Press shops and die makers move fixtures and dies between crane bays on two rails let into the floor. We supply such shops to order. We need a battery-powered rail transfer cart with a very low bed, so that a die can be slid on from a low stand, and with no cable trailing across the aisle. One person walks beside it and drives it by a lead or by radio. It must slow down by itself at a station and stop before either end of the track. People near both ends need a warning they can see and hear. It must not drive off while on charge.

It works indoors among oil, scale and grit. Fixtures stand on up to eight round feet of 100 mm, in three rows 740 mm apart and columns 530 mm apart; the middle row has no centre foot. Dies lie flat.

It is a middle-priced product. The maker is a plate and welding shop. Its milling machine cannot take a whole frame, and press tools would not pay back at this volume.

| Item | Target or limit |
|---|---|
| Volume | 30 a year |
| Payload | 10 t on the feet; 12.5 t standing test |
| Track | rail centres 1,050 mm, heads 50 mm wide and flush with the floor; groove inside each rail 40 wide, 25 deep |
| Height of load surface | at most 230 mm above the floor |
| Clear bed | at least 2.0 × 1.2 m |
| Overall | at most 3.75 × 1.5 m, 0.6 m high |
| Floor clearance, except wheels | at least 10 mm |
| Empty mass | at most 2.5 t, lifted level by crane |
| Speed, loaded | 18 to 25 m/min |
| Stop from full speed, loaded | within 0.3 m |
| Site's chargers and charging plan | 48 V, drive rated 1.5 kW |
| Running time per charge | 4 h |

**Design reasoning**

**What ten tonnes ask of the wheels**

I allow 2 t for the cart, so 12 t rolls. With a drag of 2%, which covers grit and flange rub, it needs 12,000 × 9.81 × 0.02 = 2.4 kN. At 20 m/min that is 0.8 kW at the rail, so 1.5 kW leaves a reserve for starting.

The wheelbase is 2,215 mm and the middle of the load lies 760 mm ahead of the far axle. The drive axle at the box end therefore carries 34% of the payload and, by estimate, 74% of the cart: 48 kN. The far wheels carry 35 kN each, or 43 kN in the 12.5 t test.

**A low bed leaves no room for the drive**

Under the bed there are 130 mm between a frame 50 mm off the floor and the deck's underside. A 165 Ah battery block is 316 mm high. Flat batteries spread between the beams would have to be reached from below. A raised housing at each end would block sliding a die on from the end. So everything tall goes into one raised end: 540 mm of box for battery and controls, then 560 mm of drive bay, then 2,200 mm of clear deck.

The load surface adds up from the floor: 50 clearance, 20 beam flange, 110 web, 20 deck and 8 pad, which makes 208 mm. The eight pads have 110 mm holes lined with 6 mm rubber discs. That leaves pockets 2 mm deep in which the fixtures' feet locate.

**Two wheel sizes**

One wheel size would be simpler, but neither size suits both ends. A 200 mm wheel with its 15 mm flange reaches 215 mm, so a deck and pads over it would stand at 243 mm or more. A 160 mm wheel at the driven end puts the axle 80 mm up, and the bearing housings, 76 mm in radius, would clear the floor by 4 mm.

So the driven wheels are 200 mm and turn in windows in the drive plate. The idlers are 160 mm, with 5 mm between flange and deck. Both are sand cast in 42CrMo4, turned and hardened. A pattern pays at 60 of each a year.

**Getting torque down to an axle 100 mm up**

A reducer on the axle itself would be the shortest drive. The one that carries this torque has a motor flange 200 mm across, in line with its output shaft, which would touch the floor. It therefore stands on the drive plate, and a 16B chain runs down between the left beam's webs.

The ratio is 41.5 × 17/15 = 47, which gives 20 m/min at 1,500 rpm. The motor's 9.55 N m becomes 9.55 × 47 × 0.91 = 409 N m at the axle, or 4.1 kN at the rail against the 2.4 needed. The controller limits current to 1.8 times rated, so the peak is 736 N m. The reducer then sees 736 × 15/17 = 650 N m of its 820.

Chain pull at that limit is 736 / 0.069 m = 10.6 kN. It acts 143 mm inboard of the nearest bearing and bends the 60 mm stub axle by 10,600 × 143 / 21,200 = 72 MPa, against some 280 for smooth C45 in rotating bending, which leaves room for its notches. Two jack screws slide the reducer up to 24 mm forward and take up 3% of chain wear.

Driving one wheel only would save a shaft. At a friction of 0.15, though, one wheel grips with 3.6 kN, less than the rated force. Both are driven.

**A drive axle on a frame that cannot be milled**

With a bearing on each side of both wheels, a one-piece axle needs four seats in line, and this frame only offers seats straightened after welding. The axle is therefore in three lengths: two stubs, each with its wheel between two spherical roller bearings, and a 50 mm cross shaft between gear couplings that allow for misalignment.

Four ductile iron housings hang from the drive plate on eight M16 bolts. The set is aligned within the bolts' 0.75 mm of play each way and tightened. The plate is then drilled through the feet for two 10 mm spring pins per housing. Two pins shear at 70 kN; the worst housing sees 21 kN from the chain. The outer bearing locates each stub, and the inner one floats 1.5 mm each way.

**Beams 150 mm deep**

Two box beams run under the deck, which serves as their top flange. In the 12.5 t test the payload alone puts 42 kN on the drive axle, and the bending moment peaks at the first row of pads: 42 kN × 0.715 m = 30 kN m. Counting only 140 mm of deck over each beam, the pair has a section modulus of 707 cm³, so the stress is 43 MPa of the 225 at which S235 plate 20 mm thick yields. A short die midway between the axles makes it 68 kN m and 96 MPa. The drive bay, with its chain slot and windows, is harder to work out. I expect about 60 MPa there at 10 t, to be confirmed in the load test.

Outriggers carry the outer pads, except in the last row, where the plates beside the idlers do. If the test load stands on four feet, each rib takes 31 kN 170 mm out: about 120 MPa with 140 mm of deck. All frame plate is S235, laser-cut and welded: no tooling, and edges that a hand meets are ground. Panel, brackets, battery tray, chain guard and chain pan are bent on a brake.

**Battery gas beside contacts that spark**

Four 12 V blocks make 48 V. They share the box with the contactor, so a welded partition with a gasket under the lid divides it. Each room has its own low inlets and high outlets.

Moving for the whole time draws about 24 A, so four hours take 96 Ah of the 165.

**Stopping, and being noticed**

A spring-applied 16 N m brake on the motor closes when power is lost. It gives 16 × 47 = 750 N m, or 7.5 kN at the rail, just above the 7.2 kN of grip at 0.15. From 0.33 m/s, 12 t stops in about 0.09 m, plus some 0.07 m for the brake to act.

Two stop channels run through the buttons on the panel and the pendant, the radio and the charge interlock. If either opens, the contactor drops, the travel commands end and the brake closes. A plugged-in charger opens both, if its plug bridges the auxiliary contacts; the buyer has to be asked whether the site's plugs do.

A tag reader slows the cart at stations. Latching magnetic switches stop it, triggered by floor magnets 0.8 m before each end of its travel. A flashing lamp faces one end, and a sounder beacon looks out through the end beam at the other. It is the only horn, so its sound has to be measured at the box end beside running presses, or a second one fitted.

**Building and servicing**

The frame is welded on the deck plate, then tapped and painted. Holes for lid, hatch, battery clamp and chain pan are spotted through those parts, because a welded frame this size holds only about 3 mm. The gear motor goes in from above, the drive axle, the idler wheels and the chain's pan from below. Wiring follows, and the batteries are connected last. Then lid, hatch and the bay's side panels go on.

The battery bank is 444 mm wide under a 460 mm opening, so each 49 kg block lifts straight out. The chain is tensioned from above. A lever under the hatch frees the brake for towing.

Motor, reducer, chain, couplings, bearings and switchgear are bought.

**Check against the brief**

Four things asked for below are still missing from the model that follows: brakes on the idlers, a catch at the stand, flaps in the hatch and filters for the controls. No cart may be released until they are in.

- Payload 10 t, test 12.5 t: met by calculation in the beams and outriggers; the drive bay is to be tested.
- Track: met. The flanges are 15 mm deep and have 5 mm of side play. The treads reach 10 mm past the rail heads, so the floor beside them must not stand proud.
- Load surface: met, 208 mm.
- Clear bed: met, 2.2 × 1.35 m.
- Sliding a die on: open. At a friction of 0.2 it pushes the cart with 20 kN; the brake holds 7. A catch at the stand is needed.
- Overall: met. About 3.4 m long with the pendant lead's loop, 1.35 m wide, 0.48 m to the lid and 0.54 m over a pendant lying on it.
- Floor clearance: met, 12 mm under the chain's pan and 16 mm under the idler covers. A frame that holds only 3 mm could make the 12 into 9, so the pan hangs in slots that let it move 3 mm up or down. It is set to height from the rail heads, and the gap is measured on each cart.
- Mass: met at the 2.0 t allowed; to be weighed. Two holes in the bulkhead and two screw-in eyes take the sling; level hanging is to be tested.
- Speed: met, 20 m/min.
- Oil, scale and grit: bearings and motor are sealed, but open slots let scale onto the bare relay board. The controls need filters.
- Stop within 0.3 m: missed on oily rails, where the cart could slide past the limit; about 0.16 m on dry ones, to be tested. The idlers must therefore be braked too: stopping in the 0.23 m left after the brake's delay takes 2.9 kN, which is a friction of 0.06 on the driven wheels alone but 0.025 on all four. The size of these brakes, their room under the low deck, their release for towing and their cost have to be worked out.
- 48 V and 1.5 kW: met.
- Four hours: met at the estimated drag; to be tested. Continuous running at the motor's rated 38 A would take 152 Ah, more than blocks rated 165 Ah at a slower discharge are likely to give in that time.
- Middle price: not costed. Grinding the edges is the labour to watch.

Two places need guards. The chain's lowest part runs 20 mm above the floor, in a beam that has no bottom flange there. A pan of 2 mm sheet closes the beam from the box to the flange, 6 mm below the chain, which leaves 20 − 6 − 2 = 12 mm. A low frame does not narrow that gap, because the wheels set the chain's height and the pan is set from the rail heads. A chain worn by 3% rides 2 mm further out, which leaves 6 − 2 = 4 mm between chain and pan. Grit has to be cleaned out of it; four bolts let it down.

The driven wheels' flanges stand 15 mm above the drive plate, where open sides would let a hand in. So two 4 mm panels are screwed over each side of the bay, one above the drive plate and one below. The lower one ends 20 mm above the floor and comes off for greasing the axle. The hatch's 36 mm hand slots still let an arm reach those flanges, 280 mm away, and need flaps. Battery gas leaves through the bay. By the usual rule for sealed blocks, 24 cells that gas at 1.3 A need 0.05 × 24 × 1.3 = 1.6 m³ of air an hour, and 28 × 1.6 = 45 cm² of opening. Each upper panel has 126 cm² of slots, 10 mm wide and more than 80 mm from the wheel's window. The isolator must be off before anyone reaches in or under.

design.py (build123d, millimetres) builds the pieces and their assembly, and ends with product, the parts list, where each made piece names the folder of its shop programs. Its other words: bodies: what moves as one, the first standing still; joins: how the copies of a body hold; joints: a tree, each at 0 in the pose drawn; holds_by: the pair that keeps a setting, or hand, or load; couples: gears, screws, belts and cables; rolls: how it runs on the floor; order: each copy with the way it comes from, and how far; show: about six seconds of the product at work; along: threaded on before the wire is fixed; in_place: wound, tied or threaded where it sits; carries: the load of its use; yearly: how many are made in a year; spec: the ratings, loads, sizes and flows of such a product; drives: what moves each axis; tools: tool points with their payload; unit: two parts of one bought reducer or screw; harnesses: wires and cables with their ends, holds and runs, cut to length. Part 1 of 4:

FILE: design.py
"""Battery rail transfer cart for 10 t: orange battery and control box, panelled drive bay, low deck.

x runs across the track, y along it from the box to the deck, z up from the tips of the wheel flanges.
"""
import math

from build123d import *


RIGHT, LEFT, BACK, FRONT, UP, DOWN = (1, 0, 0), (-1, 0, 0), (0, 1, 0), (0, -1, 0), (0, 0, 1), (0, 0, -1)
SIDES = (-1, 1)

# Body
WIDTH = 1350
LENGTH = 3300
BOX_END = 540
BAY_END = 1100
FLANGE_H = 15  # of the wheels
RAIL = FLANGE_H  # level of the rail heads
TOP = RAIL + 480
DECK_TOP = RAIL + 200
UNDERSIDE = RAIL + 50
HEAVY, MEDIUM, LIGHT, SKIN, SHEET, THIN = 20, 12, 8, 6, 4, 2  # plate thicknesses
EDGE_BREAK = 0.5  # ground at 45 degrees on the cut edges that a hand meets
HALF = WIDTH / 2
DECK_UNDER = DECK_TOP - HEAVY
COVER_UNDER = TOP - SKIN
BULKHEAD_Y = BAY_END - HEAVY
CLEAR_HOLE = {3: 3.2, 4: 4.5, 6: 6.6, 8: 9, 10: 11, 12: 13.5, 16: 17.5}
HEXAGON = {6: (10, 4, 5.2), 8: (13, 5.3, 6.8), 10: (16, 6.4, 8.4), 12: (18, 7.5, 10.8), 16: (24, 10, 14.8)}  # flats, head, nut
PAN_HEAD = {3: (5.6, 2.4), 4: (8, 3.1)}
PANEL_WASHER = (6.4, 24, 4)  # bore, diameter, thickness
LOCK_WASHER = {8: (8.1, 14.8, 2), 10: (10.2, 18.1, 2.2), 16: (16.2, 27.4, 3.5)}  # DIN 127 B, drawn pressed flat and without the slit
LOCK_NUT_H = {6: 7}
COUNTERSINK_D, SET_SCREW_L = 13.44, 10  # ISO 10642 M6, ISO 4026 M8

# Deck
PAD, PAD_CENTRE_D, PAD_DISC_D, PAD_CENTRE_T = 225, 110, 109, 6
PAD_X, PAD_Y, PAD_PITCH = 530, 2320, 740
PAD_PLACES = [(i * PAD_X, PAD_Y + j * PAD_PITCH) for j in (-1, 0, 1) for i in (-1, 0, 1) if i or j]
END_BEAM_Y, END_BEAM_SNIPE = 3270, 50
# The empty cart hangs level on a four-leg sling set to 2.25 m at the bulkhead's holes and 2.85 m at two swivel eyes, which screw into the deck's far end
LIFT_HOLE_D, LIFT_HOLE_X, LIFT_HOLE_Z = 40, 635, RAIL + 355
EYE_SOCKETS = [(side * 170, 3200) for side in SIDES]  # M16, open below so that dirt falls through
EYE_STOWAGE = [(side * 110, 990) for side in SIDES]  # between lifts the eyes stand in the drive plate, under the hatch
EYE_BORE, EYE_WIRE, EYE_COLLAR, EYE_THREAD_L = 35, 14, (36, 14), 24

# Frame under the deck
BEAM_X, BEAM_W, FLANGE_W, FLANGE_START = 300, 120, 140, 960  # two box beams
BEAM_IN, BEAM_OUT = BEAM_X - BEAM_W / 2, BEAM_X + BEAM_W / 2
WEB_X = [side * (BEAM_X + k * (BEAM_W - MEDIUM) / 2) for k in (-1, 1) for side in (-1, 1)]
WEB_LOW = UNDERSIDE + HEAVY
WEB_H = DECK_UNDER - WEB_LOW
ARCH_R = 56  # the drive axle comes up into the webs
RIB_Y = [1210, 1580, 1950, 2320, 2600]
OUTRIGGER_TIP, SNIPE = 45, 12
SILL_H, SILL_TOE, SILL_TAPER, BEARER_L, BEARER_SNIPE = 90, 12, 220, 270, 20
CHANNEL_H, CHANNEL_W, CHANNEL_T = 100, 50, 6

# Drive bay
GIRDER_X, GIRDER_LOW = 610, RAIL + 300
GIRDER_STEP = [(750, RAIL + 385), (815, GIRDER_LOW), (815, DECK_TOP), (915, DECK_TOP), (965, GIRDER_LOW)]  # it steps down onto the outer housing
GIRDER_VENT_L, GIRDER_VENT_H = 85, 15  # airs the roof of the bay
GUSSET_L, GUSSET_H, GUSSET_TOE = 275, 240, 20
DRIVE_PLATE_HALF, DRIVE_PLATE_TAPER = 620, 75
WHEEL_WINDOW = [(471, 90), (499, 90), (514, 67), (564, 67)]  # x and half length
LEDGE, LEDGE_T, LEDGE_L, LEDGE_Y, LEDGE_SCREW, HATCH_SCREW_X = 50, 6, 400, 860, 170, 570  # angle under the hatch
LID_END, SEAM = 635, 2
HATCH_HALF, HATCH_FLARE_Y, HATCH_FLARE_HALF = 590, 920, 645
HATCH_SCREWS = [(x, y) for x in (-HATCH_SCREW_X, HATCH_SCREW_X) for y in (LEDGE_Y - LEDGE_SCREW, LEDGE_Y + LEDGE_SCREW)]
HAND_SLOT, HAND_SLOT_X = (120, 36), 350  # in the hatch
LEDGE_HOLES = [(GIRDER_X - MEDIUM - HATCH_SCREW_X, side * LEDGE_SCREW) for side in (-1, 1)]
# Panels close the bay's sides: the upper ones lie on the girders, clear of the seams at their feet, the lower ones on the drive plate's edges. Places are y and z
UPPER_PANEL = [(548, DECK_TOP + 6), (1072, DECK_TOP + 6), (1072, RAIL + 325), (835, RAIL + 325), (765, RAIL + 415), (548, RAIL + 415)]
UPPER_BOLTS = [(570, RAIL + 400), (730, RAIL + 400), (865, DECK_TOP + 35), (1000, RAIL + 313)]
UPPER_VENTS = ((650, RAIL + 300), 8, 160)  # for the battery's gas
LOWER_PANEL, LOWER_EDGE = (548, 1072), RAIL + 20
LOWER_BOLTS = [(y, DECK_UNDER + HEAVY / 2) for y in (570, 800, 985)]

# Box
INSET, FLOOR_LIP, BOX_CORNER_R = 15, 6, 4  # floor, rim and rear wall stand out beyond the walls; in front the floor has only a lip
FLOOR_TOP = UNDERSIDE + MEDIUM
RIM_UNDER = COVER_UNDER - LIGHT
WALL_H = RIM_UNDER - FLOOR_TOP
FRONT_IN, REAR_IN, SIDE_IN = INSET + SKIN, BOX_END - LIGHT, HALF - INSET - SKIN
BOX_INSIDE, BOX_MID = REAR_IN - FRONT_IN, (REAR_IN + FRONT_IN) / 2
RIM_OPENING, RIM_NOTCH = (1290, 460), (60, 507)  # the notch passes the battery clamp
LID_SCREWS = [(x, y) for x in (-600, -200, 200, 600) for y in (35, 518)]
WINDOW_W, WINDOW_H, WINDOW_Z = 550, 204, RAIL + 234
PARTITION_X = -60  # face toward the controls
PARTITION_SNIPE = 5  # filled by the seams
GASKET_W, GASKET_L, GASKET_T = 20, RIM_OPENING[1], 6  # the lid squeezes it to 4
GROMMET_D, GROMMET_BORE, GROMMET_LIP = 20, 8, 1.5
AERIAL_PLACES = [(x, TOP - 30) for x in (-35, 35)]
AERIAL_BASE_L, AERIAL_KNUCKLE, AERIAL_L, AERIAL_D = 16, 18, 82, 10
SMA_D, AERIAL_JACK, GLAND_THREAD_L, GLAND_H = 6.35, 15, 8, 22
FRONT_GLANDS = [(15, RAIL + 100), (153, RAIL + 76)]  # M12 x 1.5: tag reader, reverse end switch
REAR_GLANDS = [(145, RAIL + 430), (195, RAIL + 430), (540, RAIL + 315)]  # M16 x 1.5: two motor leads, brake
# The partition is gas-tight, and each room has its own low inlet and high outlet in the rear wall: middle, number and length of slots.
# The battery's gas leaves at the far left, 0.8 m from the motor's brushes, the last of it through a gap in the rim
VENT_W, VENT_PITCH, INLET_Z = 10, 20, RAIL + 120
GAS_OUTLET_X, GAS_OUTLET_Z, GAS_OUTLET_L = -545, RAIL + 370, 80
BATTERY_VENTS = [((GAS_OUTLET_X, GAS_OUTLET_Z), 9, GAS_OUTLET_L), ((-633, GAS_OUTLET_Z), 9, 30), ((-450, INLET_Z), 4, 140), ((-150, INLET_Z), 4, 140)]
CONTROL_VENTS = [((480, RAIL + 400), 5, 140), ((130, INLET_Z), 4, 140)]

# The sounder beacon looks out through the end beam, just inside the deck's edge; its lead runs in a conduit along the centre line
ALARM_Z, ALARM_D, ALARM_L, ALARM_THREAD_L, ALARM_SET_BACK = RAIL + 142, 70, 95, 12, 2  # M16 x 1.5
ALARM_Y = LENGTH - ALARM_SET_BACK - ALARM_L
ALARM_WINDOW, ALARM_GLAND = 80, (0, ALARM_Z)
CONDUIT_D, CONDUIT_WALL, CONDUIT_HOLE, CONDUIT_L = 20, 2, 21, 2645
CONDUIT_Y = BOX_END + SEAM + CONDUIT_L / 2
CONDUIT_RISE = ALARM_Z + (CONDUIT_HOLE - CONDUIT_D) / 2 - DECK_UNDER + CHANNEL_H / 2  # of the holes in which it lies, above the channels' middle

# Control panel
PANEL_X, PANEL_W, PANEL_H, PANEL_FLANGE = 30, 550, 270, 60
PANEL_BACK = FRONT_IN + SHEET
PANEL_STUDS = [(x, WINDOW_Z + side * 117) for x in (120, 330, 540) for side in (-1, 1)]
STUD_FLANGE_D, STUD_HOLE = 14, 15  # the weld screws' heads locate the panel
DEVICE_X, DEVICE_PITCH = 120, 88
KEY_X, GAUGE_X, STOP_X, SELECTOR_X, SOCKET_X = (DEVICE_X + k * DEVICE_PITCH for k in range(5))
BUTTON_HOLE, GAUGE_HOLE, SOCKET_HOLE = 22.5, 52.5, 20.2  # IEC 60947-5-1 D22; 52 mm gauge; GX20
BEZEL_D, BEZEL_H, BARREL_D, CORE_D, CONTACT_DEPTH, CONTACT_PITCH = 30, 9, 22, 19, 45, 28
STOP_HEAD_D, STOP_TRAVEL = 40, 5
GAUGE_DEPTH, SOCKET_DEPTH = 40, 12
ISOLATOR_X, ISOLATOR_Z, ISOLATOR_HEAD_D, ISOLATOR_TRAVEL = 62, WINDOW_Z + 50, 70, 6
ISOLATOR_BODY, ISOLATOR_HOLE, ISOLATOR_SCREW_Z, ISOLATOR_STUD_Z = (48, 76, 70), 18, 24, 20
CHARGE_BODY, CHARGE_Y, CHARGE_Z = (25, 80, 54), -12, WINDOW_Z - 48  # SBE 80 housing
CHARGE_POLE_PITCH, CHARGE_POLE_D, CHARGE_DEPTH = 34, 14, 25  # the plug goes in this deep
PILOT_CARRIER, PILOT_PITCH, PILOT_MOUTH = (20, 12), 8, 6  # two auxiliary contacts side by side between the poles
PILOT_BLADE, PILOT_SET_BACK, CHARGE_WEB_L = (4, 1), 5, 44
FLANGE_SCREW_Y = 48
CHARGE_SCREWS = [(FLANGE_SCREW_Y, CHARGE_Z + side * 6.5) for side in SIDES]  # y and z, on both sides of the auxiliary contacts
LAMP_BODY, LAMP_LENS, LAMP_Y, LAMP_Z = (25, 48, 50), (17, 10, 42), 18, WINDOW_Z + 72  # the flashing lamp of this end, at the top of the window's gap
LAMP_SCREWS = [(FLANGE_SCREW_Y, LAMP_Z + side * 16) for side in SIDES]
STRAP_PATH, STRAP_W, STRAP_T = [(48, WINDOW_Z + 34), (5, WINDOW_Z + 22), (-30, WINDOW_Z - 10)], 14, 6  # y and z
PLUG_L, PLUG_TAIL, TAIL_RIBS, PENDANT_CABLE_D = 45, 24, 6, 7.4

# Sensors under the panel
BRACKET_TOP, BRACKET_DROP = RAIL + 95, 31
BRACKET_SCREW_Z = FRONT_GLANDS[1][1]
READER_X, READER_BRACKET, READER_BODY, READER_Y = 92, (74, 75), (68, 50, 30), -32
SWITCH_X, SWITCH_BRACKET, SWITCH_BODY, SWITCH_Y = FRONT_GLANDS[1][0], (42, 82), (24, 50, 26), -36
BRACKET_SCREW_X = [READER_X - 22, READER_X + 22, SWITCH_X - 14, SWITCH_X + 14]
READER_SCREWS, SWITCH_SCREWS = [(x, y) for x in (-24, 24) for y in (-16, 16)], [(0, -8), (0, 16)]
# The forward end switch hangs on the rear wall and has a lane of its own
FORWARD_X = 400
FORWARD_GLAND, FORWARD_Y = (FORWARD_X, BRACKET_SCREW_Z), BOX_END + INSET - SWITCH_Y
FORWARD_SCREWS = [(FORWARD_X + x - SWITCH_X, BRACKET_SCREW_Z) for x in BRACKET_SCREW_X[2:]]
DRIVER_SLOT = (52, 20)  # in the drive plate, over that switch's screws
READER_LEAD, SENSOR_CABLE_D, POWER_WIRE_D = (-READER_BODY[0] / 2 - 12, 0, -15), 4.7, 7.3

# What lies on the covers
PENDANT_BODY, PENDANT_AT, PENDANT_BOOT = (66, 230, 46), (595, 395), 35
HANDSET_BODY, HANDSET_AT, HANDSET_TURN = (48, 145, 38), (580, 930), 72
PENDANT_KEYS, HANDSET_KEYS = (PENDANT_BODY[2], -22, 24, 38), (HANDSET_BODY[2], -14, 15, 23)  # height, middle, diameter, pitch
COIL_AT, COIL_R, COIL_PITCH, COIL_TURNS, COIL_START = (555, 165), 82, 7.9, 3, -110
CABLE_BOW = [(482, -68, 252), (525, -76, 254), (587, -62, 282), (625, -52, 348), (634, -40, 445), (638, -14, 496), (635, 25, 501), (600, 65, 499)]
CABLE_TAIL = [(515, 125, 516), (505, 165, 518), (545, 190, 522), (590, 205, 520)]
SHEET_SIZE, SHEET_AT, SHEET_TURN = (1140, 555, 1), (25, 895), -2
SPARE_AERIAL_AT, SPARE_AERIAL_TURN = (-20, 68), 8

# Track and wheels: metre gauge, 22 kg/m rail with a 50 mm head, its joints welded and ground flush
RAIL_CENTRES, RAIL_HEAD, SIDE_PLAY = 1050, 50, 5
TREAD_W, FLANGE_T, FLANGE_ANGLE, FLANGE_R = 65, 20, 10, 5
WHEEL_D, IDLER_D = 200, 160
WHEEL_HALF = (TREAD_W + FLANGE_T) / 2
WHEEL_X = (RAIL_CENTRES - RAIL_HEAD) / 2 - SIDE_PLAY - FLANGE_T + WHEEL_HALF
AXLE_Y, WHEELBASE = 865, 2215
AXLE_Z, IDLER_Y, IDLER_Z = RAIL + WHEEL_D / 2, AXLE_Y + WHEELBASE, RAIL + IDLER_D / 2
LEAD_IN, SHOULDER_R, CAST_STOCK = 1, 0.8, 3

# Drive axle; stations count outward from the wheel's middle
DRIVE_BEARING = (60, 110, 28)  # 22212
WHEEL_BORE, COLLAR_D, SHAFT_D = 65, 75, 50
JOURNAL_D, WHEEL_SEAT_D = DRIVE_BEARING[0] + 0.02, WHEEL_BORE + 0.05  # m6 and r6 in H7
HOUSING_SEAT_D = DRIVE_BEARING[1] + 0.02  # H7 round a standing outer ring
HOUSING_IN, HOUSING_W, HOUSING_R, HOUSING_DRAFT = 45, 48, 76, 1.5
HOUSING_MID, HOUSING_OUT = HOUSING_IN + HOUSING_W / 2, HOUSING_IN + HOUSING_W
FOOT_RISE = DECK_UNDER - AXLE_Z
FOOT_HALF, FOOT_T, FOOT_BOLT, SPOT_FACE_D, SPOT_FACE_DEPTH = 140, 25, 100, 34, 2
# With the wheels aligned and the bolts tight, the drive plate is drilled through the holes in each foot, and the pins are driven in
DOWEL_D, DOWEL_L, DOWEL_WALL, DOWEL_C, DOWEL_SLOT, DOWEL_AT = 10, 45, 2, 2, 1.2, 125  # ISO 8752 in H12 holes
SEAL_LIP_D, SEAL_LIP_T = 80, 3
WHEEL_SEAL, CAP_SEAL = (COLLAR_D, 95, 10), (60, 80, 8)  # DIN 3760 A; in housings and idler covers the lips face outward and let old grease out
CAP_D, CAP_PCD, CAP_SCREWS, CAP_T, SPIGOT, SPIGOT_WALL, SPIGOT_PLAY = 148, 130, 4, 9, 3, 5, 0.1
# The outer bearing locates each stub, under the blind cap's longer spigot; the inner bearing's outer ring floats
FLOAT = 1.5  # each way
LOCATING_SPIGOT = SPIGOT + 2 * FLOAT
BEARING_OUT = HOUSING_OUT - LOCATING_SPIGOT
BEARING_IN = BEARING_OUT - DRIVE_BEARING[2]
BEARING_MID = (BEARING_IN + BEARING_OUT) / 2
COLLAR_END = -BEARING_IN - FLOAT
CAP_TAP_DEPTH, CAP_DRILL_DEPTH = 14, 18
NIPPLE_TAP_DEPTH, GREASE_WAY_D = 8, 9  # DIN 71412 M10 x 1
CIRCLIP_GROOVE_D, CIRCLIP_GROOVE_W, CIRCLIP_AT = 57, 2.15, BEARING_OUT + 0.3  # DIN 471 60 x 2, with room for the scatter of wheel and spacer
CIRCLIP_T, CIRCLIP_BACK, CIRCLIP_LUG, CIRCLIP_GAP, CIRCLIP_HOLE = 2, 5.8, (5, 7.4), 6.3, 2.5
STUB_OUTER_END, BLIND_RECESS, CAP_SEAL_FLOOR = BEARING_OUT + 8, 4, 7
COUPLING_X, COUPLING_L, COUPLING_D, COUPLING_HUB_D, SHAFT_GAP = (-205, 355), 110, 95, 76, 5  # the left one lies against the axle sprocket
COUPLING_KEY_AT, COUPLING_SCREW_AT = 29, 43  # from the coupling's middle
SLEEVE_HALF, COUPLING_TEETH, COUPLING_TOOTH, COUPLING_MESH_AT, BACKLASH = 35, 36, (8, 3.2, 14), 15, 0.2
STUB_COUPLINGS = [abs(x) - WHEEL_X for x in COUPLING_X]
STUB_INNER_ENDS = [station + SHAFT_GAP / 2 for station in STUB_COUPLINGS]
STUB_SHOULDER = STUB_COUPLINGS[1] + COUPLING_L / 2
CROSS_SHAFT_X, CROSS_SHAFT_HALF = sum(COUPLING_X) / 2, (COUPLING_X[1] - COUPLING_X[0] - SHAFT_GAP) / 2  # the axle is in three lengths
# DIN 6885 keys: width, height, length, depth in the shaft, depth in the hub
WHEEL_KEY, COUPLING_KEY, SPROCKET_KEY = (18, 11, 70, 7, 4.4), (14, 9, 45, 5.5, 3.8), (14, 9, 70, 5.5, 3.8)
REDUCER_KEY, MOTOR_KEY, BRAKE_KEY = (12, 8, 70, 5, 3.3), (8, 7, 40, 4, 3.3), (6, 6, 20, 3.5, 2.8)
CROSS_KEYS = [(COUPLING_KEY, SHAFT_D, side * (CROSS_SHAFT_HALF + SHAFT_GAP / 2 - COUPLING_KEY_AT)) for side in (-1, 1)]
WHEEL_SPACER = (COLLAR_D, DRIVE_BEARING[0], BEARING_IN - WHEEL_HALF)

# Idlers
IDLER_BEARING = (50, 90, 23)  # 22210, with C3 clearance for its tight seat
IDLER_SHOULDER = WHEEL_HALF - SPIGOT - IDLER_BEARING[2]
IDLER_SEAT_D, IDLER_SHOULDER_D = IDLER_BEARING[1] - 0.04, 80  # P7 round a turning outer ring
COVER_D, COVER_PCD, COVER_SCREWS = 128, 110, 3
CHEEK_IN, CHEEK_LOW, CHEEK_BORE, END_PLAY = 62, RAIL + 35, 50.2, 0.5
CHEEK_OUT, CHEEK_HALF = CHEEK_IN + HEAVY, END_BEAM_Y - IDLER_Y
BEARER_Y = IDLER_Y - CHEEK_HALF - HEAVY / 2
SILL_X, SILL_L = WHEEL_X + CHEEK_IN, BEARER_Y - HEAVY / 2 - BAY_END
IDLER_AXLE_D, IDLER_AXLE_ENDS = IDLER_BEARING[0] - 0.02, (-84, 98)  # g6 under a standing inner ring
KEEPER_L, KEEPER_W, KEEPER_EDGE, KEEPER_SLOT = 100, 40, 18, 8.5
KEEPER_SCREWS = [(42, -25), (42, 25)]
GREASE_WAY_L, GREASE_OUTLET_D, GREASE_OUTLET_AT = 89, 4, 12
SLEEVE_PLAY, SLEEVE_AT = 0.1, WHEEL_HALF - SPIGOT
CORD_D, GROOVE_W, GROOVE_DEPTH = 2, 2.65, 1.6  # O-ring in each sleeve and spacer, squeezed 20 %
# ISO 3601-2 lead-ins for the spacers' O-rings: at each stub's outer end, with a rounded crest, and out of its circlip groove
RING_LEAD_ANGLE, RING_LEAD_L, RING_LEAD_R, GROOVE_RAMP_L = 20, 3, 4, 1.4
RING_LEAD_DROP, GROOVE_RAMP_DROP = (length * math.tan(math.radians(RING_LEAD_ANGLE)) for length in (RING_LEAD_L, GROOVE_RAMP_L))
SEAL_SLEEVE = (CAP_SEAL[0], IDLER_BEARING[0], CHEEK_IN - END_PLAY - SLEEVE_AT)

# Chain drive: ISO 606 16B-1
CHAIN_X = -BEAM_X  # it runs between the left beam's webs, and above the drive plate in a guard
PITCH, ROLLER_D, PIN_D, PIN_L, LINK_H, LINK_WAIST = 25.4, 15.88, 8.28, 36.1, 21, 17
INNER_PLATES, OUTER_PLATES = (8.5, 12.6), (12.8, 15.9)
LINKS, DRIVER_TEETH, DRIVEN_TEETH = 40, 15, 17
TOOTH_W, DRIVER_HUB, DRIVEN_HUB = 16, (70, 68, 20), (80, 80, 32)  # diameter, length through the bore, part of it outside the teeth
DRIVER_R, DRIVEN_R = (PITCH / 2 / math.sin(math.pi / n) for n in (DRIVER_TEETH, DRIVEN_TEETH))
FREE_LINKS = LINKS - (DRIVER_TEETH + DRIVEN_TEETH) / 2
CENTRES = PITCH / 4 * (FREE_LINKS + math.sqrt(FREE_LINKS ** 2 - 2 * ((DRIVEN_TEETH - DRIVER_TEETH) / math.pi) ** 2))
# At the current limit 10.6 kN of chain pull, 143 inboard of the inner bearing, bend the stub with 72 MPa and load that bearing with 21 kN
SPROCKET_AT = -CHAIN_X - WHEEL_X
SPROCKET_SHOULDER = SPROCKET_AT + DRIVEN_HUB[1] / 2
NECK_D, NECK_CONE = 58, 4  # bearing and seal pass over it to their journal
SPROCKET_SEAT = (SPROCKET_KEY, SHAFT_D, SPROCKET_AT)
SPROCKET_SCREW_AT, REDUCER_KEY_AT = 16, 40
WHEEL_SEAT = (WHEEL_KEY, WHEEL_BORE, 0)
COUPLING_SEATS = [(COUPLING_KEY, SHAFT_D, station + COUPLING_KEY_AT) for station in STUB_COUPLINGS]

# Reducer, motor and brake; stations count inward from the output shaft's end
RATIO = 41.5
# At the current limit and on the brake the reducer sees 660 N m, and 11 kN of chain pull 52 from the shaft's shoulder
SHAFT_HEIGHT, OUTPUT_D, OUTPUT_L, REDUCER_L = 140, 40, 80, 420
REDUCER_FOOT, REDUCER_FOOT_T, REDUCER_FOOT_AT = (210, 245), 25, 130
REDUCER_ROWS, REDUCER_HOLE_PITCH = (150, 355), 170
REDUCER_HOLES = [(station, side * REDUCER_HOLE_PITCH / 2) for station in REDUCER_ROWS for side in SIDES]
GEARS_FROM, GEARS_MID, GEARS_TO, GEAR_JOURNAL_D, REDUCER_TOP = 185, 235, 320, 45, 88
DRIVE_X, DRIVE_Z = CHAIN_X - TOOTH_W / 2 - DRIVER_HUB[2], DECK_TOP + SHAFT_HEIGHT
CHAIN_SLOPE = math.degrees(math.asin((DRIVE_Z - AXLE_Z) / CENTRES))
DRIVE_Y = AXLE_Y - CENTRES * math.cos(math.radians(CHAIN_SLOPE))
CHAIN_TURN = -90 - CHAIN_SLOPE
HOUSING_X = [side * (WHEEL_X + k * HOUSING_MID) for side in SIDES for k in (1, -1)]
HOUSING_BOLTS, HOUSING_DOWELS = ([(x, AXLE_Y + side * y) for x in HOUSING_X for side in SIDES] for y in (FOOT_BOLT, DOWEL_AT))
REDUCER_BOLTS = [(DRIVE_X + station, DRIVE_Y + y) for station, y in REDUCER_HOLES]
SLOT_W, TAKE_UP, SLACK_OFF = 18, 24, 2  # the reducer slides forward far enough for 3 % of chain wear
BOLT_ROW_X = [DRIVE_X + station for station in REDUCER_ROWS]
JACK_Y, JACK_Z, JACK_BLOCK, JACK_L = 825, 14, (40, 36), 100  # one behind each row of bolts
NUT_BAR, NUT_BAR_HOLES = (50, 214), [(0, side * REDUCER_HOLE_PITCH / 2) for side in SIDES]
CHAIN_SLOT, CHAIN_SLOT_Y = (52, 260), 790  # in the drive plate
# The guard's sizes count from its front lower corner
HOOD_X, HOOD_Y, HOOD_L, HOOD_H, HOOD_SLOPE = -336, 568, 364, 226, 50
HOOD_FOOT, HOOD_FOOT_L, HOOD_PLAY = 60, 210, 1
HOOD_HOLES = [(y, 46) for y in (40, 190)]  # along the foot and out from the side
HOOD_SCREWS = [(HOOD_X - out, HOOD_Y + y) for y, out in HOOD_HOLES]
HOOD_BACK_X, HOOD_BACK_FOOT, SHAFT_SLOT_W = -BEAM_IN - MEDIUM - SHEET, 226, 54
# The pan closes the left beam from below, between box and flange; it is set to height in its slots, from the rail heads
CHAIN_PAN, CHAIN_PAN_Y, CHAIN_PAN_UNDER = (406, 88, 52), 753, RAIL + 12  # length, height of its sides and of its ends
PAN_NOTCH, PAN_SETTING = 33, 3  # height left under the axle's coupling; travel each way
PAN_BOLT_Y, PAN_BOLT_Z = (600, 936), RAIL + 85
MOTOR_FLANGE_D, MOTOR_SPIGOT_D, MOTOR_PCD, MOTOR_FLANGE_T, MOTOR_SHAFT_D, MOTOR_SHAFT_L = 200, 130, 165, 12, 24, 50  # IEC 90 B5
MOTOR_D, MOTOR_L, TERMINAL_BOX, TERMINAL_BOX_AT = 144, 280, (54, 84, 90), 225
BRAKE_D, BRAKE_L, BRAKE_PCD, BRAKE_BORE, BRAKE_FLANGE, BRAKE_DISC, BRAKE_GAP = 128, 57.4, 112, 20, 9, 9, 0.2
LEVER_AT, LEVER_L, LEVER_PIN_D, LEVER_PIN_L, LEVER_KNOB_D, LEVER_SWING = 36, 112, 8, 10, 24, 10  # the brake's hand release
YOKE_R, YOKE_T, YOKE_W = 68, 5, 14
LEVER_X = DRIVE_X + REDUCER_L + MOTOR_L + LEVER_AT
MOTOR_LEAD_RISE, MOTOR_LEAD_Y, MOTOR_GLAND_L = 97, 20, 18
MOTOR_KEYS = [(MOTOR_KEY, MOTOR_SHAFT_D, -26), (BRAKE_KEY, BRAKE_BORE, MOTOR_L + BRAKE_FLANGE + 12)]

# Battery
BATTERY, BATTERY_STEP, BATTERY_X = (548, 105, 316), (42, 32), -367
BATTERY_SPACER, SPACER_X = (40, 280, 8), 190  # foam strips keep an air gap between the blocks and give for wide cases
BATTERY_PITCH = BATTERY[1] + BATTERY_SPACER[2]
BANK_W = 3 * BATTERY_PITCH + BATTERY[1]
BATTERY_Y = [BOX_MID + (k - 1.5) * BATTERY_PITCH for k in range(4)]
BATTERY_Z = FLOOR_TOP + SHEET
BATTERY_TOP = BATTERY_Z + BATTERY[2]
POLE_X, POLE_Y, POLE_Z = 253, 26, 289  # on a block
LINK_W, LINK_T, LINK_SLOT = 24, 3, 4
GUARD_WALL, GUARD_SKIRT, GUARD_H, BARB, BARB_H, LEAD_NOTCH = 2, 8, 24, 0.5, 2, (18, 17)  # snap-on covers over poles and studs
TRAY_L, TRAY_W, TRAY_H, TRAY_RELIEF = BATTERY[0] + 18, BANK_W + 18, 60, 12
CLAMP_W, CLAMP_PAD_T, CLAMP_SQUEEZE, LUG_L, CLAMP_SCREW_Y = 50, 20, 6, 28, 240
CLAMP_Z = BATTERY_TOP + CLAMP_PAD_T - CLAMP_SQUEEZE
LUG_HOLE, CLAMP_HOLES = (0, BOX_INSIDE / 2 - CLAMP_SCREW_Y), [(0, side * CLAMP_SCREW_Y) for side in SIDES]
GROMMET_PLACES = [(BATTERY_Y[0] - POLE_Y, BATTERY_Z + POLE_Z + 5), (BATTERY_Y[3] + POLE_Y, BATTERY_Z + POLE_Z + 5)]

# Mounting plate and its modules: place, case and screw holes
PLATE_AT, PLATE_SIZE, PLATE_LIFT, EAR_T = (310, 310), (620, 340), 15, 4
PLATE_TOP = FLOOR_TOP + PLATE_LIFT + SHEET
PLATE_POSTS = [(x, y) for x in (15, 365, 605) for y in (155, 465)]
FUSE_AT, FUSE_BODY, FUSE_HOLES = (60, 230), (36, 106, 22), [(0, -61), (0, 61)]
BUS_AT, BUS_BODY, BUS_HOLES = (60, 390), (30, 126, 22), [(0, -71), (0, 71)]
CONTACTOR_AT, CONTACTOR_BODY, CONTACTOR_HOLES = (170, 215), (56, 60, 85), [(-36, 20), (36, -20)]
CONTROLLER_AT, CONTROLLER_BODY, CONTROLLER_HOLES = (235, 400), (134, 122, 50), [(x, y) for x in (-75, 75) for y in (-50, 50)]
KEY_FUSE_AT, KEY_FUSE_BODY, KEY_FUSE_HOLES = (286, 200), (56, 20, 20), [(0, -18), (0, 18)]
CONVERTER_AT, CONVERTER_BODY, CONVERTER_HOLES = (485, 420), (199, 98, 38), [(-107, 0), (107, 0)]
MODULE_SCREWS = [(at[0] + x, at[1] + y) for at, holes in (
    (FUSE_AT, FUSE_HOLES), (BUS_AT, BUS_HOLES), (CONTACTOR_AT, CONTACTOR_HOLES), (CONTROLLER_AT, CONTROLLER_HOLES),
    (KEY_FUSE_AT, KEY_FUSE_HOLES), (CONVERTER_AT, CONVERTER_HOLES)) for x, y in holes]
STUD_SEAT, LUG_T = 2, 3
FUSE_STUDS = [(0, 30), (0, -30)]
BUS_STUDS = [(0, 45), (0, 15), (0, -15), (0, -45)]
CONTACTOR_STUDS = [(0, -17), (0, 17)]
KEY_FUSE_STUDS = [(-18, 0), (18, 0)]
CONTROLLER_STUDS = [(-48, -40), (-48, 5), (-15, 42), (25, 42)]
COIL_TABS, LOGIC_SOCKET, KEY_TAB = (32, 12, 38), (48, -35, 56), (48, 0, 54)
CONVERTER_IN, CONVERTER_OUT = (-70, -61, 20), (40, -61, 20)
RECEIVER_JACKS, RECEIVER_LEAD = [(-75, 22, 25), (-75, -22, 25)], (81, 0, 22)
RECEIVER_AT, RECEIVER_BODY, RECEIVER_HOLES = (230, TOP - 75), (130, 76, 45), [(x, y) for x in (-45, 45) for y in (-46, 46)]
RECEIVER_SCREWS = [(RECEIVER_AT[0] + y, RECEIVER_AT[1] + z) for y, z in RECEIVER_HOLES]
SAFETY_AT, SAFETY_BODY, SAFETY_HOLES, SAFETY_TERMINALS = (510, RAIL + 195), (120, 87, 45), [(-68, 0), (68, 0)], (0, 0, 50)  # on the rear wall
SAFETY_SCREWS = [(SAFETY_AT[0] + x, SAFETY_AT[1] + z) for x, z in SAFETY_HOLES]
BOARD_AT, BOARD_SIZE, BOARD_T, BOARD_LIFT = (500, 250), (190, 120), 1.6, 10
BOARD_HOLES = [(x, y) for x in (-90, 0, 90) for y in (-55, 55)]
BOARD_POSTS = [(BOARD_AT[0] + x, BOARD_AT[1] + y) for x, y in BOARD_HOLES]
TIE_BASE, TIE_BASE_H = 20, 6
# Tie bases by the piece that carries them: place, the way they face, and the way the bundle runs
TIES = {
    "Mounting plate-1": {"keys front": ((340, 165, PLATE_TOP), UP, BACK), "keys rear": ((340, 315, PLATE_TOP), UP, BACK),
                         "negative": ((140, 326, PLATE_TOP), UP, LEFT), "radio edge": ((20, 305, PLATE_TOP), UP, RIGHT),
                         "radio near": ((155, 296, PLATE_TOP), UP, RIGHT), "radio far": ((290, BOARD_AT[1], PLATE_TOP), UP, RIGHT),
                         "pilot near": ((115, 152, PLATE_TOP), UP, RIGHT), "pilot far": ((265, 152, PLATE_TOP), UP, RIGHT)},
    "Box floor-1": {"reader near": ((100, 120, FLOOR_TOP), UP, RIGHT), "reader mid": ((225, 120, FLOOR_TOP), UP, RIGHT), "reader far": ((350, 120, FLOOR_TOP), UP, RIGHT),
                    "switch near": ((255, 95, FLOOR_TOP), UP, RIGHT), "switch far": ((400, 95, FLOOR_TOP), UP, RIGHT)},
    "Control panel-1": {"key": ((165, PANEL_BACK, 175), BACK, DOWN), "stop": ((365, PANEL_BACK, 175), BACK, DOWN)},
    "Partition-1": {"plus": ((PARTITION_X, 140, 250), RIGHT, DOWN), "minus": ((PARTITION_X, 435, 250), RIGHT, DOWN),
                    "radio top": ((PARTITION_X, 360, 330), RIGHT, DOWN), "radio low": ((PARTITION_X, 320, 190), RIGHT, DOWN)},
    "Front wall-1": {"lamp": ((-30, FRONT_IN, 230), BACK, DOWN)},
    "Rear wall-1": {"alarm near": ((350, REAR_IN, 190), FRONT, LEFT), "alarm mid": ((210, REAR_IN, 190), FRONT, LEFT), "alarm far": ((70, REAR_IN, 190), FRONT, LEFT)},
    "Side wall-2": {"brake low": ((SIDE_IN, 285, 230), LEFT, UP), "brake high": ((SIDE_IN, 390, 305), LEFT, BACK), "safety": ((SIDE_IN, 350, 190), LEFT, FRONT)},
}

LOW = (Align.CENTER, Align.CENTER, Align.MIN)
HIGH = (Align.CENTER, Align.CENTER, Align.MAX)
STANDING = (Align.CENTER, Align.MIN)
CORNER = (Align.MIN, Align.MIN)


# ---------------------------------------------------------------- shared features

def mirrored(points):
    """A whole outline from its right half."""
    return points + [(-x, y) for x, y in reversed(points)]


def bolt_circle(pcd, count, start=0):
    turns = [math.radians(start + 360 * k / count) for k in range(count)]
    return [(pcd / 2 * math.cos(turn), pcd / 2 * math.sin(turn)) for turn in turns]


CAP_HOLES, COVER_HOLES = bolt_circle(CAP_PCD, CAP_SCREWS, 45), bolt_circle(COVER_PCD, COVER_SCREWS)
MOTOR_HOLES, BRAKE_HOLES = bolt_circle(MOTOR_PCD, 4, 45), bolt_circle(BRAKE_PCD, 3)


def half_section(*corners):
    """Half section of a round piece from (radius, z) corners; a third number rounds the corner, or chamfers it if negative."""
    with BuildSketch(Plane.XZ) as section:
        Polygon(*[corner[:2] for corner in corners], align=None)
        for r, z, size in (corner for corner in corners if len(corner) == 3):
            vertex = section.vertices().sort_by_distance((r, z, 0))[0]
            if size > 0:
                fillet(vertex, size)
            else:
                chamfer(vertex, -size)
    return section.sketch


def keyseat(key, shaft_d, station):
    """The floor of a shaft's keyseat, facing +x."""
    width, _, length, depth, _ = key
    with BuildSketch(Plane.YZ.offset(shaft_d / 2 - depth)) as seat:
        with Locations((0, station)):
            SlotOverall(length, width, rotation=90)
    return seat.sketch


def cut_keyway(key, bore, length):
    """A hub's keyway toward +x, right through."""
    Box(bore / 2 + key[4], key[0], 2 * length, align=(Align.MIN, Align.CENTER, Align.CENTER), mode=Mode.SUBTRACT)


def cut_circles(places, d):
    with Locations(*places):
        Circle(d / 2, mode=Mode.SUBTRACT)


def cut_tapped(d, core_d, tap_depth, drill_depth):
    """A blind tapped or reamed hole down from each current place, with its drill point."""
    Cylinder(d / 2, tap_depth, align=HIGH, mode=Mode.SUBTRACT)
    Cylinder(core_d / 2, drill_depth, align=HIGH, mode=Mode.SUBTRACT)
    with Locations((0, 0, -drill_depth)):
        Cone(0, core_d / 2, 0.3 * core_d, align=HIGH, mode=Mode.SUBTRACT)


def is_contour(edge):
    """It belongs to an outline or a window, not to a screw, pin or gland hole."""
    return not edge.is_closed or 2 * edge.radius > CLEAR_HOLE[16]


def cut_edges(plate):
    """The contours on both faces of a plate."""
    return plate.faces().filter_by(Plane.XY).edges().filter_by(is_contour)


def edges_between(plate, axis, low, high):
    """The cut edges between two seams; those in the seams stay square."""
    return cut_edges(plate).filter_by_position(axis, low + EDGE_BREAK, high - EDGE_BREAK)


def bent_angle(leg_x, leg_y, width, t, holes_x, holes_y):
    """Sheet bent square about z with an inside radius of one thickness; holes are (along the leg, z, diameter)."""
    with BuildPart() as angle:
        with BuildSketch() as section:
            Polygon((0, 0), (leg_x, 0), (leg_x, t), (t, t), (t, leg_y), (0, leg_y), align=None)
            fillet(section.vertices().sort_by_distance((0, 0, 0))[0], 2 * t)
            fillet(section.vertices().sort_by_distance((t, t, 0))[0], t)
        extrude(amount=width / 2, both=True)
        for plane, holes in ((Plane.XZ, holes_x), (Plane.YZ, holes_y)):
            with BuildSketch(plane):
                for along, z, d in holes:
                    with Locations((along, z)):
                        Circle(d / 2)
            extrude(amount=t, both=True, mode=Mode.SUBTRACT)
    return angle.part


# ---------------------------------------------------------------- deck and frame

def make_deck_plate():
    with BuildPart() as plate:
        with BuildSketch() as outline:
            Rectangle(WIDTH, LENGTH - BAY_END, align=STANDING)
            fillet(outline.vertices().group_by(Axis.Y)[-1], 10)
            cut_circles([(x, y - BAY_END) for x, y in EYE_SOCKETS], 16)
        extrude(amount=HEAVY)
        chamfer(cut_edges(plate), EDGE_BREAK)
        chamfer(plate.faces().sort_by(Axis.Z)[-1].inner_wires().edges(), EDGE_BREAK)  # the threads' mouths
    return plate.part


def make_pad():
    with BuildPart() as pad:
        with BuildSketch():
            RectangleRounded(PAD, PAD, 4)
            Circle(PAD_CENTRE_D / 2, mode=Mode.SUBTRACT)
        extrude(amount=LIGHT)
        chamfer(cut_edges(pad).group_by(Axis.Z)[-1], EDGE_BREAK)
    return pad.part


def make_pad_centre():
    """Lines the shallow pocket in which a fixture's foot locates."""
    with BuildPart() as disc:
        with BuildSketch():
            Circle(PAD_DISC_D / 2)
        extrude(amount=PAD_CENTRE_T)
    return disc.part


def make_beam_web():
    with BuildPart() as web:
        with BuildSketch():
            Rectangle(END_BEAM_Y - BOX_END, WEB_H, align=CORNER)
            with Locations((AXLE_Y - BOX_END, AXLE_Z - WEB_LOW)):
                Circle(ARCH_R, mode=Mode.SUBTRACT)
                Rectangle(2 * ARCH_R, ARCH_R, align=(Align.CENTER, Align.MAX), mode=Mode.SUBTRACT)
            cut_circles([(y - BOX_END, PAN_BOLT_Z - WEB_LOW) for y in PAN_BOLT_Y], 8)  # the left pair carries the chain's pan
        extrude(amount=MEDIUM)
        chamfer(edges_between(web, Axis.X, 0, FLANGE_START - BOX_END), EDGE_BREAK)
    return web.part


def make_beam_flange():
    with BuildPart() as flange:
        with BuildSketch():
            Rectangle(FLANGE_W, END_BEAM_Y - FLANGE_START, align=STANDING)
        extrude(amount=HEAVY)
        chamfer(cut_edges(flange), EDGE_BREAK)
    return flange.part


def make_diaphragm():
    with BuildPart() as plate:
        with BuildSketch() as outline:
            Rectangle(BEAM_W - 2 * MEDIUM, WEB_H, align=STANDING)
            chamfer(outline.vertices(), SNIPE)  # clears the seams and vents the beam
        extrude(amount=MEDIUM)
    return plate.part


def make_cross_channel():
    with BuildPart() as channel:
        with BuildSketch():
            Rectangle(CHANNEL_H, CHANNEL_W, align=STANDING)
            with Locations((0, CHANNEL_T)):
                Rectangle(CHANNEL_H - 2 * CHANNEL_T, CHANNEL_W, align=STANDING, mode=Mode.SUBTRACT)
        extrude(amount=BEAM_IN, both=True)
        with Locations(Pos(CONDUIT_RISE, 0, 0) * Rot(90, 0, 0)):
            Hole(CONDUIT_HOLE / 2)
    return channel.part


def make_conduit():
    with BuildPart() as tube:
        with BuildSketch():
            Circle(CONDUIT_D / 2)
            Circle(CONDUIT_D / 2 - CONDUIT_WALL, mode=Mode.SUBTRACT)
        extrude(amount=CONDUIT_L / 2, both=True)
    return tube.part


def make_outrigger():
    root, length = WEB_H - SNIPE, SILL_X - BEAM_OUT
    with BuildPart() as rib:
        with BuildSketch() as outline:
            Polygon((0, -root), (length, -OUTRIGGER_TIP), (length, 0), (0, 0), align=None)
            chamfer(outline.vertices().group_by(Axis.Y)[-1], SNIPE)
        extrude(amount=MEDIUM)
        chamfer(cut_edges(rib).group_by(Axis.Y)[0], EDGE_BREAK)
    return rib.part


def make_side_sill():
    with BuildPart() as sill:
        with BuildSketch():
            Polygon((0, -SILL_TOE), (SILL_TAPER, -SILL_H), (SILL_L, -SILL_H), (SILL_L, 0), (0, 0), align=None)
        extrude(amount=HEAVY)
        chamfer(edges_between(sill, Axis.Y, -math.inf, 0), EDGE_BREAK)
    return sill.part


def make_wheel_bearer():
    root = WEB_H - SNIPE
    with BuildPart() as bearer:
        with BuildSketch():
            Polygon((0, -root), (BEARER_L - BEARER_SNIPE, -root), (BEARER_L, -OUTRIGGER_TIP), (BEARER_L, 0), (SNIPE, 0), (0, -SNIPE), align=None)
        extrude(amount=HEAVY)
        chamfer(edges_between(bearer, Axis.Y, -math.inf, -SNIPE), EDGE_BREAK)
    return bearer.part


def make_idler_cheek():
    top, end, low = DECK_UNDER - IDLER_Z, WEB_LOW + 2 * SNIPE - IDLER_Z, CHEEK_LOW - IDLER_Z
    with BuildPart() as cheek:
        with BuildSketch():
            Polygon(*mirrored([(IDLER_D / 2, low), (CHEEK_HALF, end), (CHEEK_HALF, top)]), align=None)
            Circle(CHEEK_BORE / 2, mode=Mode.SUBTRACT)
            cut_circles(KEEPER_SCREWS, 10)
        extrude(amount=HEAVY)
        chamfer(edges_between(cheek, Axis.Y, -math.inf, end).filter_by(GeomType.LINE), EDGE_BREAK)
    return cheek.part


def make_end_beam():
    with BuildPart() as beam:
        with BuildSketch() as outline:
            Rectangle(WIDTH, DECK_UNDER - UNDERSIDE, align=STANDING)
            chamfer(outline.vertices().group_by(Axis.Y)[0], END_BEAM_SNIPE)
            with Locations((0, ALARM_Z - UNDERSIDE)):
                Circle(ALARM_WINDOW / 2, mode=Mode.SUBTRACT)
                Rectangle(ALARM_WINDOW, ALARM_WINDOW, align=STANDING, mode=Mode.SUBTRACT)
        extrude(amount=HEAVY)
        chamfer(edges_between(beam, Axis.Y, -math.inf, DECK_UNDER - UNDERSIDE), EDGE_BREAK)
    return beam.part


def make_alarm_plate():
    """It hangs from the deck; the alarm screws in at the origin."""
    with BuildPart() as plate:
        with BuildSketch() as outline:
            with Locations((0, -ALARM_D / 2)):
                Rectangle(ALARM_D, DECK_UNDER - ALARM_Z + ALARM_D / 2, align=STANDING)
            fillet(outline.vertices().group_by(Axis.Y)[0], 20)
            Circle(16 / 2, mode=Mode.SUBTRACT)
        extrude(amount=LIGHT)
    return plate.part


# ---------------------------------------------------------------- drive bay

def make_bulkhead():
    with BuildPart() as plate:
        with BuildSketch():
            Rectangle(WIDTH, COVER_UNDER - DECK_UNDER, align=STANDING)
            cut_circles(mirrored([(LIFT_HOLE_X, LIFT_HOLE_Z - DECK_UNDER)]), LIFT_HOLE_D)
        extrude(amount=HEAVY)
        chamfer(cut_edges(plate), EDGE_BREAK)
    return plate.part


def make_drive_plate():
    """Its origin lies over the drive axle. The welded frame is too large for the mill, so the housings' seats are straightened, not milled"""
    front, rear = BOX_END - AXLE_Y, BULKHEAD_Y - AXLE_Y
    window = [(x, -y) for x, y in WHEEL_WINDOW] + WHEEL_WINDOW[::-1]
    with BuildPart() as plate:
        with BuildSketch():
            Polygon(*mirrored([(DRIVE_PLATE_HALF, front), (DRIVE_PLATE_HALF, rear - DRIVE_PLATE_TAPER), (DRIVE_PLATE_HALF - DRIVE_PLATE_TAPER, rear)]), align=None)
            cut_circles([(x, y - AXLE_Y) for x, y in HOUSING_BOLTS + EYE_STOWAGE], 16)
            cut_circles([(x, y - AXLE_Y) for x, y in HOUSING_DOWELS], DOWEL_D)
            cut_circles([(x, y - AXLE_Y) for x, y in HOOD_SCREWS], 8)
            with Locations((CHAIN_X, CHAIN_SLOT_Y - AXLE_Y)):
                RectangleRounded(*CHAIN_SLOT, 10, mode=Mode.SUBTRACT)
            with Locations(*[(x, round(y - AXLE_Y) - (TAKE_UP - SLACK_OFF) / 2) for x, y in REDUCER_BOLTS]):
                SlotCenterToCenter(TAKE_UP + SLACK_OFF, SLOT_W, rotation=90, mode=Mode.SUBTRACT)
            with Locations((FORWARD_X, FORWARD_Y - AXLE_Y)):
                SlotOverall(*DRIVER_SLOT, rotation=90, mode=Mode.SUBTRACT)
        extrude(amount=HEAVY)
        with BuildSketch() as windows:
            with PolarLocations(0, 2):
                Polygon(*window, align=None)
            fillet(windows.vertices(), 8)
        extrude(amount=HEAVY, mode=Mode.SUBTRACT)
        chamfer(cut_edges(plate).filter_by(lambda edge: abs(edge.center().X) > WHEEL_X - HOUSING_MID), EDGE_BREAK)
        with Locations(*[Pos(side * DRIVE_PLATE_HALF, y - AXLE_Y, z - DECK_UNDER) * Rot(0, 90 * side, 0) for side in SIDES for y, z in LOWER_BOLTS]):
            cut_tapped(8, 6.8, CAP_TAP_DEPTH, CAP_DRILL_DEPTH)
    return plate.part


def make_step_gusset():
    with BuildPart() as gusset:
        with BuildSketch():
            Polygon((-GUSSET_L, 0), (-SNIPE, 0), (0, SNIPE), (0, GUSSET_H), (-GUSSET_TOE, GUSSET_H), (-GUSSET_L, GUSSET_TOE), align=None)
        extrude(amount=MEDIUM)
    return gusset.part


def make_side_girder():
    vent = [(BOX_END + GIRDER_VENT_L, COVER_UNDER), (BOX_END + GIRDER_VENT_L - GIRDER_VENT_H, COVER_UNDER - GIRDER_VENT_H), (BOX_END, COVER_UNDER - GIRDER_VENT_H)]
    corners = [(BOX_END, GIRDER_STEP[0][1]), *GIRDER_STEP, (BULKHEAD_Y, GIRDER_LOW), (BULKHEAD_Y, COVER_UNDER), *vent]
    with BuildPart() as girder:
        with BuildSketch():
            Polygon(*[(y - BOX_END, z - GIRDER_LOW) for y, z in corners], align=None)
            cut_circles([(y - BOX_END, z - GIRDER_LOW) for y, z in UPPER_BOLTS], 8)
        extrude(amount=MEDIUM)
        chamfer(cut_edges(girder), EDGE_BREAK)
    return girder.part

def make_girder_flange():
    corners = [(HATCH_HALF, LID_END + SEAM), (HALF, LID_END + SEAM), (HALF, BAY_END), (HATCH_FLARE_HALF, BAY_END), (HATCH_HALF, HATCH_FLARE_Y)]
    with BuildPart() as flange:
        with BuildSketch():
            Polygon(*[(x - HALF, y - LID_END) for x, y in corners], align=None)
        extrude(amount=SKIN)
        chamfer(cut_edges(flange), EDGE_BREAK)
    return flange.part


def make_hatch_ledge():
    """Its screw holes lie evenly about its middle, so that one piece serves both sides."""
    with BuildPart() as ledge:
        with BuildSketch():
            Polygon((0, 0), (LEDGE, 0), (LEDGE, LEDGE_T), (LEDGE_T, LEDGE_T), (LEDGE_T, LEDGE), (0, LEDGE), align=None)
        extrude(amount=LEDGE_L / 2, both=True)
        with BuildSketch(Plane.XZ):
            with Locations(*LEDGE_HOLES):
                Circle(6 / 2)
        extrude(amount=-LEDGE_T, mode=Mode.SUBTRACT)
    return ledge.part


def make_jack_block():
    with BuildPart() as block:
        with BuildSketch() as outline:
            Rectangle(*JACK_BLOCK, align=STANDING)
            fillet(outline.vertices().group_by(Axis.Y)[-1], 8)
            cut_circles([(0, JACK_Z)], 12)
        extrude(amount=HEAVY)
    return block.part


def make_nut_bar():
    """It takes two of the reducer's bolts, so it cannot turn, and slides with them under the drive plate."""
    with BuildPart() as bar:
        with BuildSketch():
            RectangleRounded(*NUT_BAR, 8)
            cut_circles(NUT_BAR_HOLES, 16)
        extrude(amount=HEAVY)
    return bar.part


def hood_corners(inset):
    """The guard's outline, clockwise from its front lower corner."""
    slope = math.radians(HOOD_SLOPE)
    low, high, toe = inset, HOOD_H - inset, HOOD_L - inset / math.sin(slope)
    return [Vector(inset, low), Vector(inset, high), *[Vector(toe - z / math.tan(slope), z) for z in (high, low)]]


# The guard's flat side ends one thickness short of its bends. A fold is the ends of its edge and its leg: three rims inward, the foot outward
HOOD_SIDE = hood_corners(3 * THIN)
HOOD_FOLDS = [*[(start, finish, HOOD_BACK_X - HOOD_PLAY - HOOD_X) for start, finish in zip(HOOD_SIDE, HOOD_SIDE[1:])],
              (HOOD_SIDE[0] + Vector(HOOD_FOOT_L, 0), HOOD_SIDE[0], -HOOD_FOOT)]


def make_chain_guard():
    """Open below and toward its back plate, so that it lifts straight off the chain."""
    with BuildPart() as hood:
        with BuildSketch():
            Polygon(*HOOD_SIDE[::-1], align=None)
        extrude(amount=THIN)
        for start, finish, leg in HOOD_FOLDS:
            edge, way = finish - start, math.copysign(1, leg)
            outward = Vector(UP).cross(edge)
            with BuildSketch(Plane((start + finish) / 2 + Vector(0, 0, THIN * (leg < 0)), outward, edge * way)) as section:
                Polygon((0, 0), (3 * THIN, 0), (3 * THIN, abs(leg)), (2 * THIN, abs(leg)), (2 * THIN, THIN), (0, THIN), align=None)
                fillet(section.vertices().sort_by_distance((3 * THIN, 0, 0))[0], 2 * THIN)
                fillet(section.vertices().sort_by_distance((2 * THIN, THIN, 0))[0], THIN)
            extrude(amount=edge.length / 2, both=True)
        with Locations(*[Pos(y, 0, -out) * Rot(90, 0, 0) for y, out in HOOD_HOLES]):
            Hole(CLEAR_HOLE[8] / 2, THIN)
    return hood.part


def make_guard_back():
    """It lies against a gusset and steps over that one's seam; the reducer's shaft moves in the slot as the chain is taken up."""
    heel, front_top, rear_top, toe = hood_corners(0)
    step = toe + (rear_top - toe) * SNIPE / HOOD_H
    with BuildPart() as plate:
        with BuildSketch() as outline:
            Polygon(heel, (HOOD_BACK_FOOT, 0), (HOOD_BACK_FOOT + SNIPE, SNIPE), step, rear_top, front_top, align=None)
            fillet(outline.vertices().group_by(Axis.Y)[-1], 2 * THIN)
            with Locations((round(DRIVE_Y) - (TAKE_UP - SLACK_OFF) / 2 - HOOD_Y, SHAFT_HEIGHT)):
                SlotCenterToCenter(TAKE_UP + SLACK_OFF, SHAFT_SLOT_W, mode=Mode.SUBTRACT)
        extrude(amount=SHEET)
    return plate.part


def make_chain_pan():
    """With open corners, like the battery tray; its sides lie on the webs and are notched for the axle."""
    width, (pan_l, side_h, end_h) = BEAM_W + 2 * THIN, CHAIN_PAN
    with BuildPart() as pan:
        for plane, span, height, length in ((Plane.XZ, width, side_h, pan_l), (Plane.YZ, pan_l, end_h, width)):
            with BuildSketch(plane) as section:
                Rectangle(span, height, align=STANDING)
                with Locations((0, THIN)):
                    Rectangle(span - 2 * THIN, height, align=STANDING, mode=Mode.SUBTRACT)
                fillet(section.vertices().group_by(Axis.Y)[1], THIN)
                fillet(section.vertices().group_by(Axis.Y)[0], 2 * THIN)
            extrude(amount=length / 2 - 3 * THIN, both=True)
        with Locations((0, AXLE_Y - CHAIN_PAN_Y, PAN_NOTCH)):
            Box(2 * width, 2 * ARCH_R, side_h, align=LOW, mode=Mode.SUBTRACT)
        with BuildSketch(Plane.YZ):
            with Locations(*[(y - CHAIN_PAN_Y, PAN_BOLT_Z - CHAIN_PAN_UNDER) for y in PAN_BOLT_Y]):
                SlotCenterToCenter(2 * PAN_SETTING, CLEAR_HOLE[8], rotation=90)
        extrude(amount=width, both=True, mode=Mode.SUBTRACT)
    return pan.part


def make_upper_panel():
    with BuildPart() as panel:
        with BuildSketch():
            Polygon(*UPPER_PANEL, align=None)
            cut_circles(UPPER_BOLTS, CLEAR_HOLE[8])
            cut_vents([UPPER_VENTS])
        extrude(amount=SHEET)
        chamfer(cut_edges(panel), EDGE_BREAK)
    return panel.part


def make_lower_panel():
    """The outer housing's cap fills its window."""
    front, rear = LOWER_PANEL
    with BuildPart() as panel:
        with BuildSketch():
            with Locations((front, LOWER_EDGE)):
                Rectangle(rear - front, DECK_TOP - LOWER_EDGE, align=CORNER)
            cut_circles(LOWER_BOLTS, CLEAR_HOLE[8])
            with Locations((AXLE_Y, AXLE_Z)):
                Circle(CAP_D / 2 + 2, mode=Mode.SUBTRACT)
                Rectangle(CAP_D / 2, AXLE_Z, align=(Align.CENTER, Align.MAX), mode=Mode.SUBTRACT)
        extrude(amount=SHEET)
        chamfer(cut_edges(panel), EDGE_BREAK)
    return panel.part


def make_hatch():
    """Two slots are its grips; through the third a hand reaches the brake's release lever."""
    half = [(HATCH_HALF - SEAM, SEAM), (HATCH_HALF - SEAM, HATCH_FLARE_Y - LID_END), (HATCH_FLARE_HALF - SEAM, BAY_END - LID_END)]
    with BuildPart() as hatch:
        with BuildSketch() as outline:
            Polygon(*mirrored(half), align=None)
            fillet(outline.vertices(), 3)
            with Locations(*mirrored([(HAND_SLOT_X, LEDGE_Y - LID_END)])):
                SlotOverall(*HAND_SLOT, rotation=90, mode=Mode.SUBTRACT)
            with Locations((LEVER_X, round(DRIVE_Y) - LID_END)):
                SlotOverall(*HAND_SLOT, mode=Mode.SUBTRACT)
        extrude(amount=SKIN)
        with Locations(*[(x, y - LID_END, SKIN) for x, y in HATCH_SCREWS]):
            CounterSinkHole(CLEAR_HOLE[6] / 2, COUNTERSINK_D / 2, counter_sink_angle=90)
        chamfer(cut_edges(hatch), EDGE_BREAK)
    return hatch.part


# ---------------------------------------------------------------- box; the walls keep the cart's zero of height

def cut_vents(groups):
    for middle, count, length in groups:
        with Locations(middle):
            with GridLocations(0, VENT_PITCH, 1, count):
                SlotOverall(length, VENT_W, mode=Mode.SUBTRACT)


def make_box_floor():
    front = INSET - FLOOR_LIP
    with BuildPart() as floor:
        with BuildSketch() as outline:
            with Locations((0, front)):
                Rectangle(WIDTH, BOX_END - front, align=STANDING)
            fillet(outline.vertices().group_by(Axis.Y)[0], BOX_CORNER_R)
            cut_circles(PLATE_POSTS, 6)
        extrude(amount=MEDIUM)
        chamfer(cut_edges(floor), EDGE_BREAK)
        chamfer(floor.faces().sort_by(Axis.Z)[0].inner_wires().edges(), EDGE_BREAK)  # the threads' open ends
    return floor.part


def make_front_wall():
    with BuildPart() as wall:
        with BuildSketch():
            with Locations((0, FLOOR_TOP)):
                Rectangle(WIDTH - 2 * INSET, WALL_H, align=STANDING)
            with Locations((WINDOW_W / 2, WINDOW_Z)):
                RectangleRounded(WINDOW_W, WINDOW_H, 6, mode=Mode.SUBTRACT)
            cut_circles(AERIAL_PLACES, 8)
            cut_circles(FRONT_GLANDS, 12)
            cut_circles([(x, BRACKET_SCREW_Z) for x in BRACKET_SCREW_X], 4)
        extrude(amount=SKIN)
        chamfer(edges_between(wall, Axis.Y, FLOOR_TOP, RIM_UNDER), EDGE_BREAK)
    return wall.part
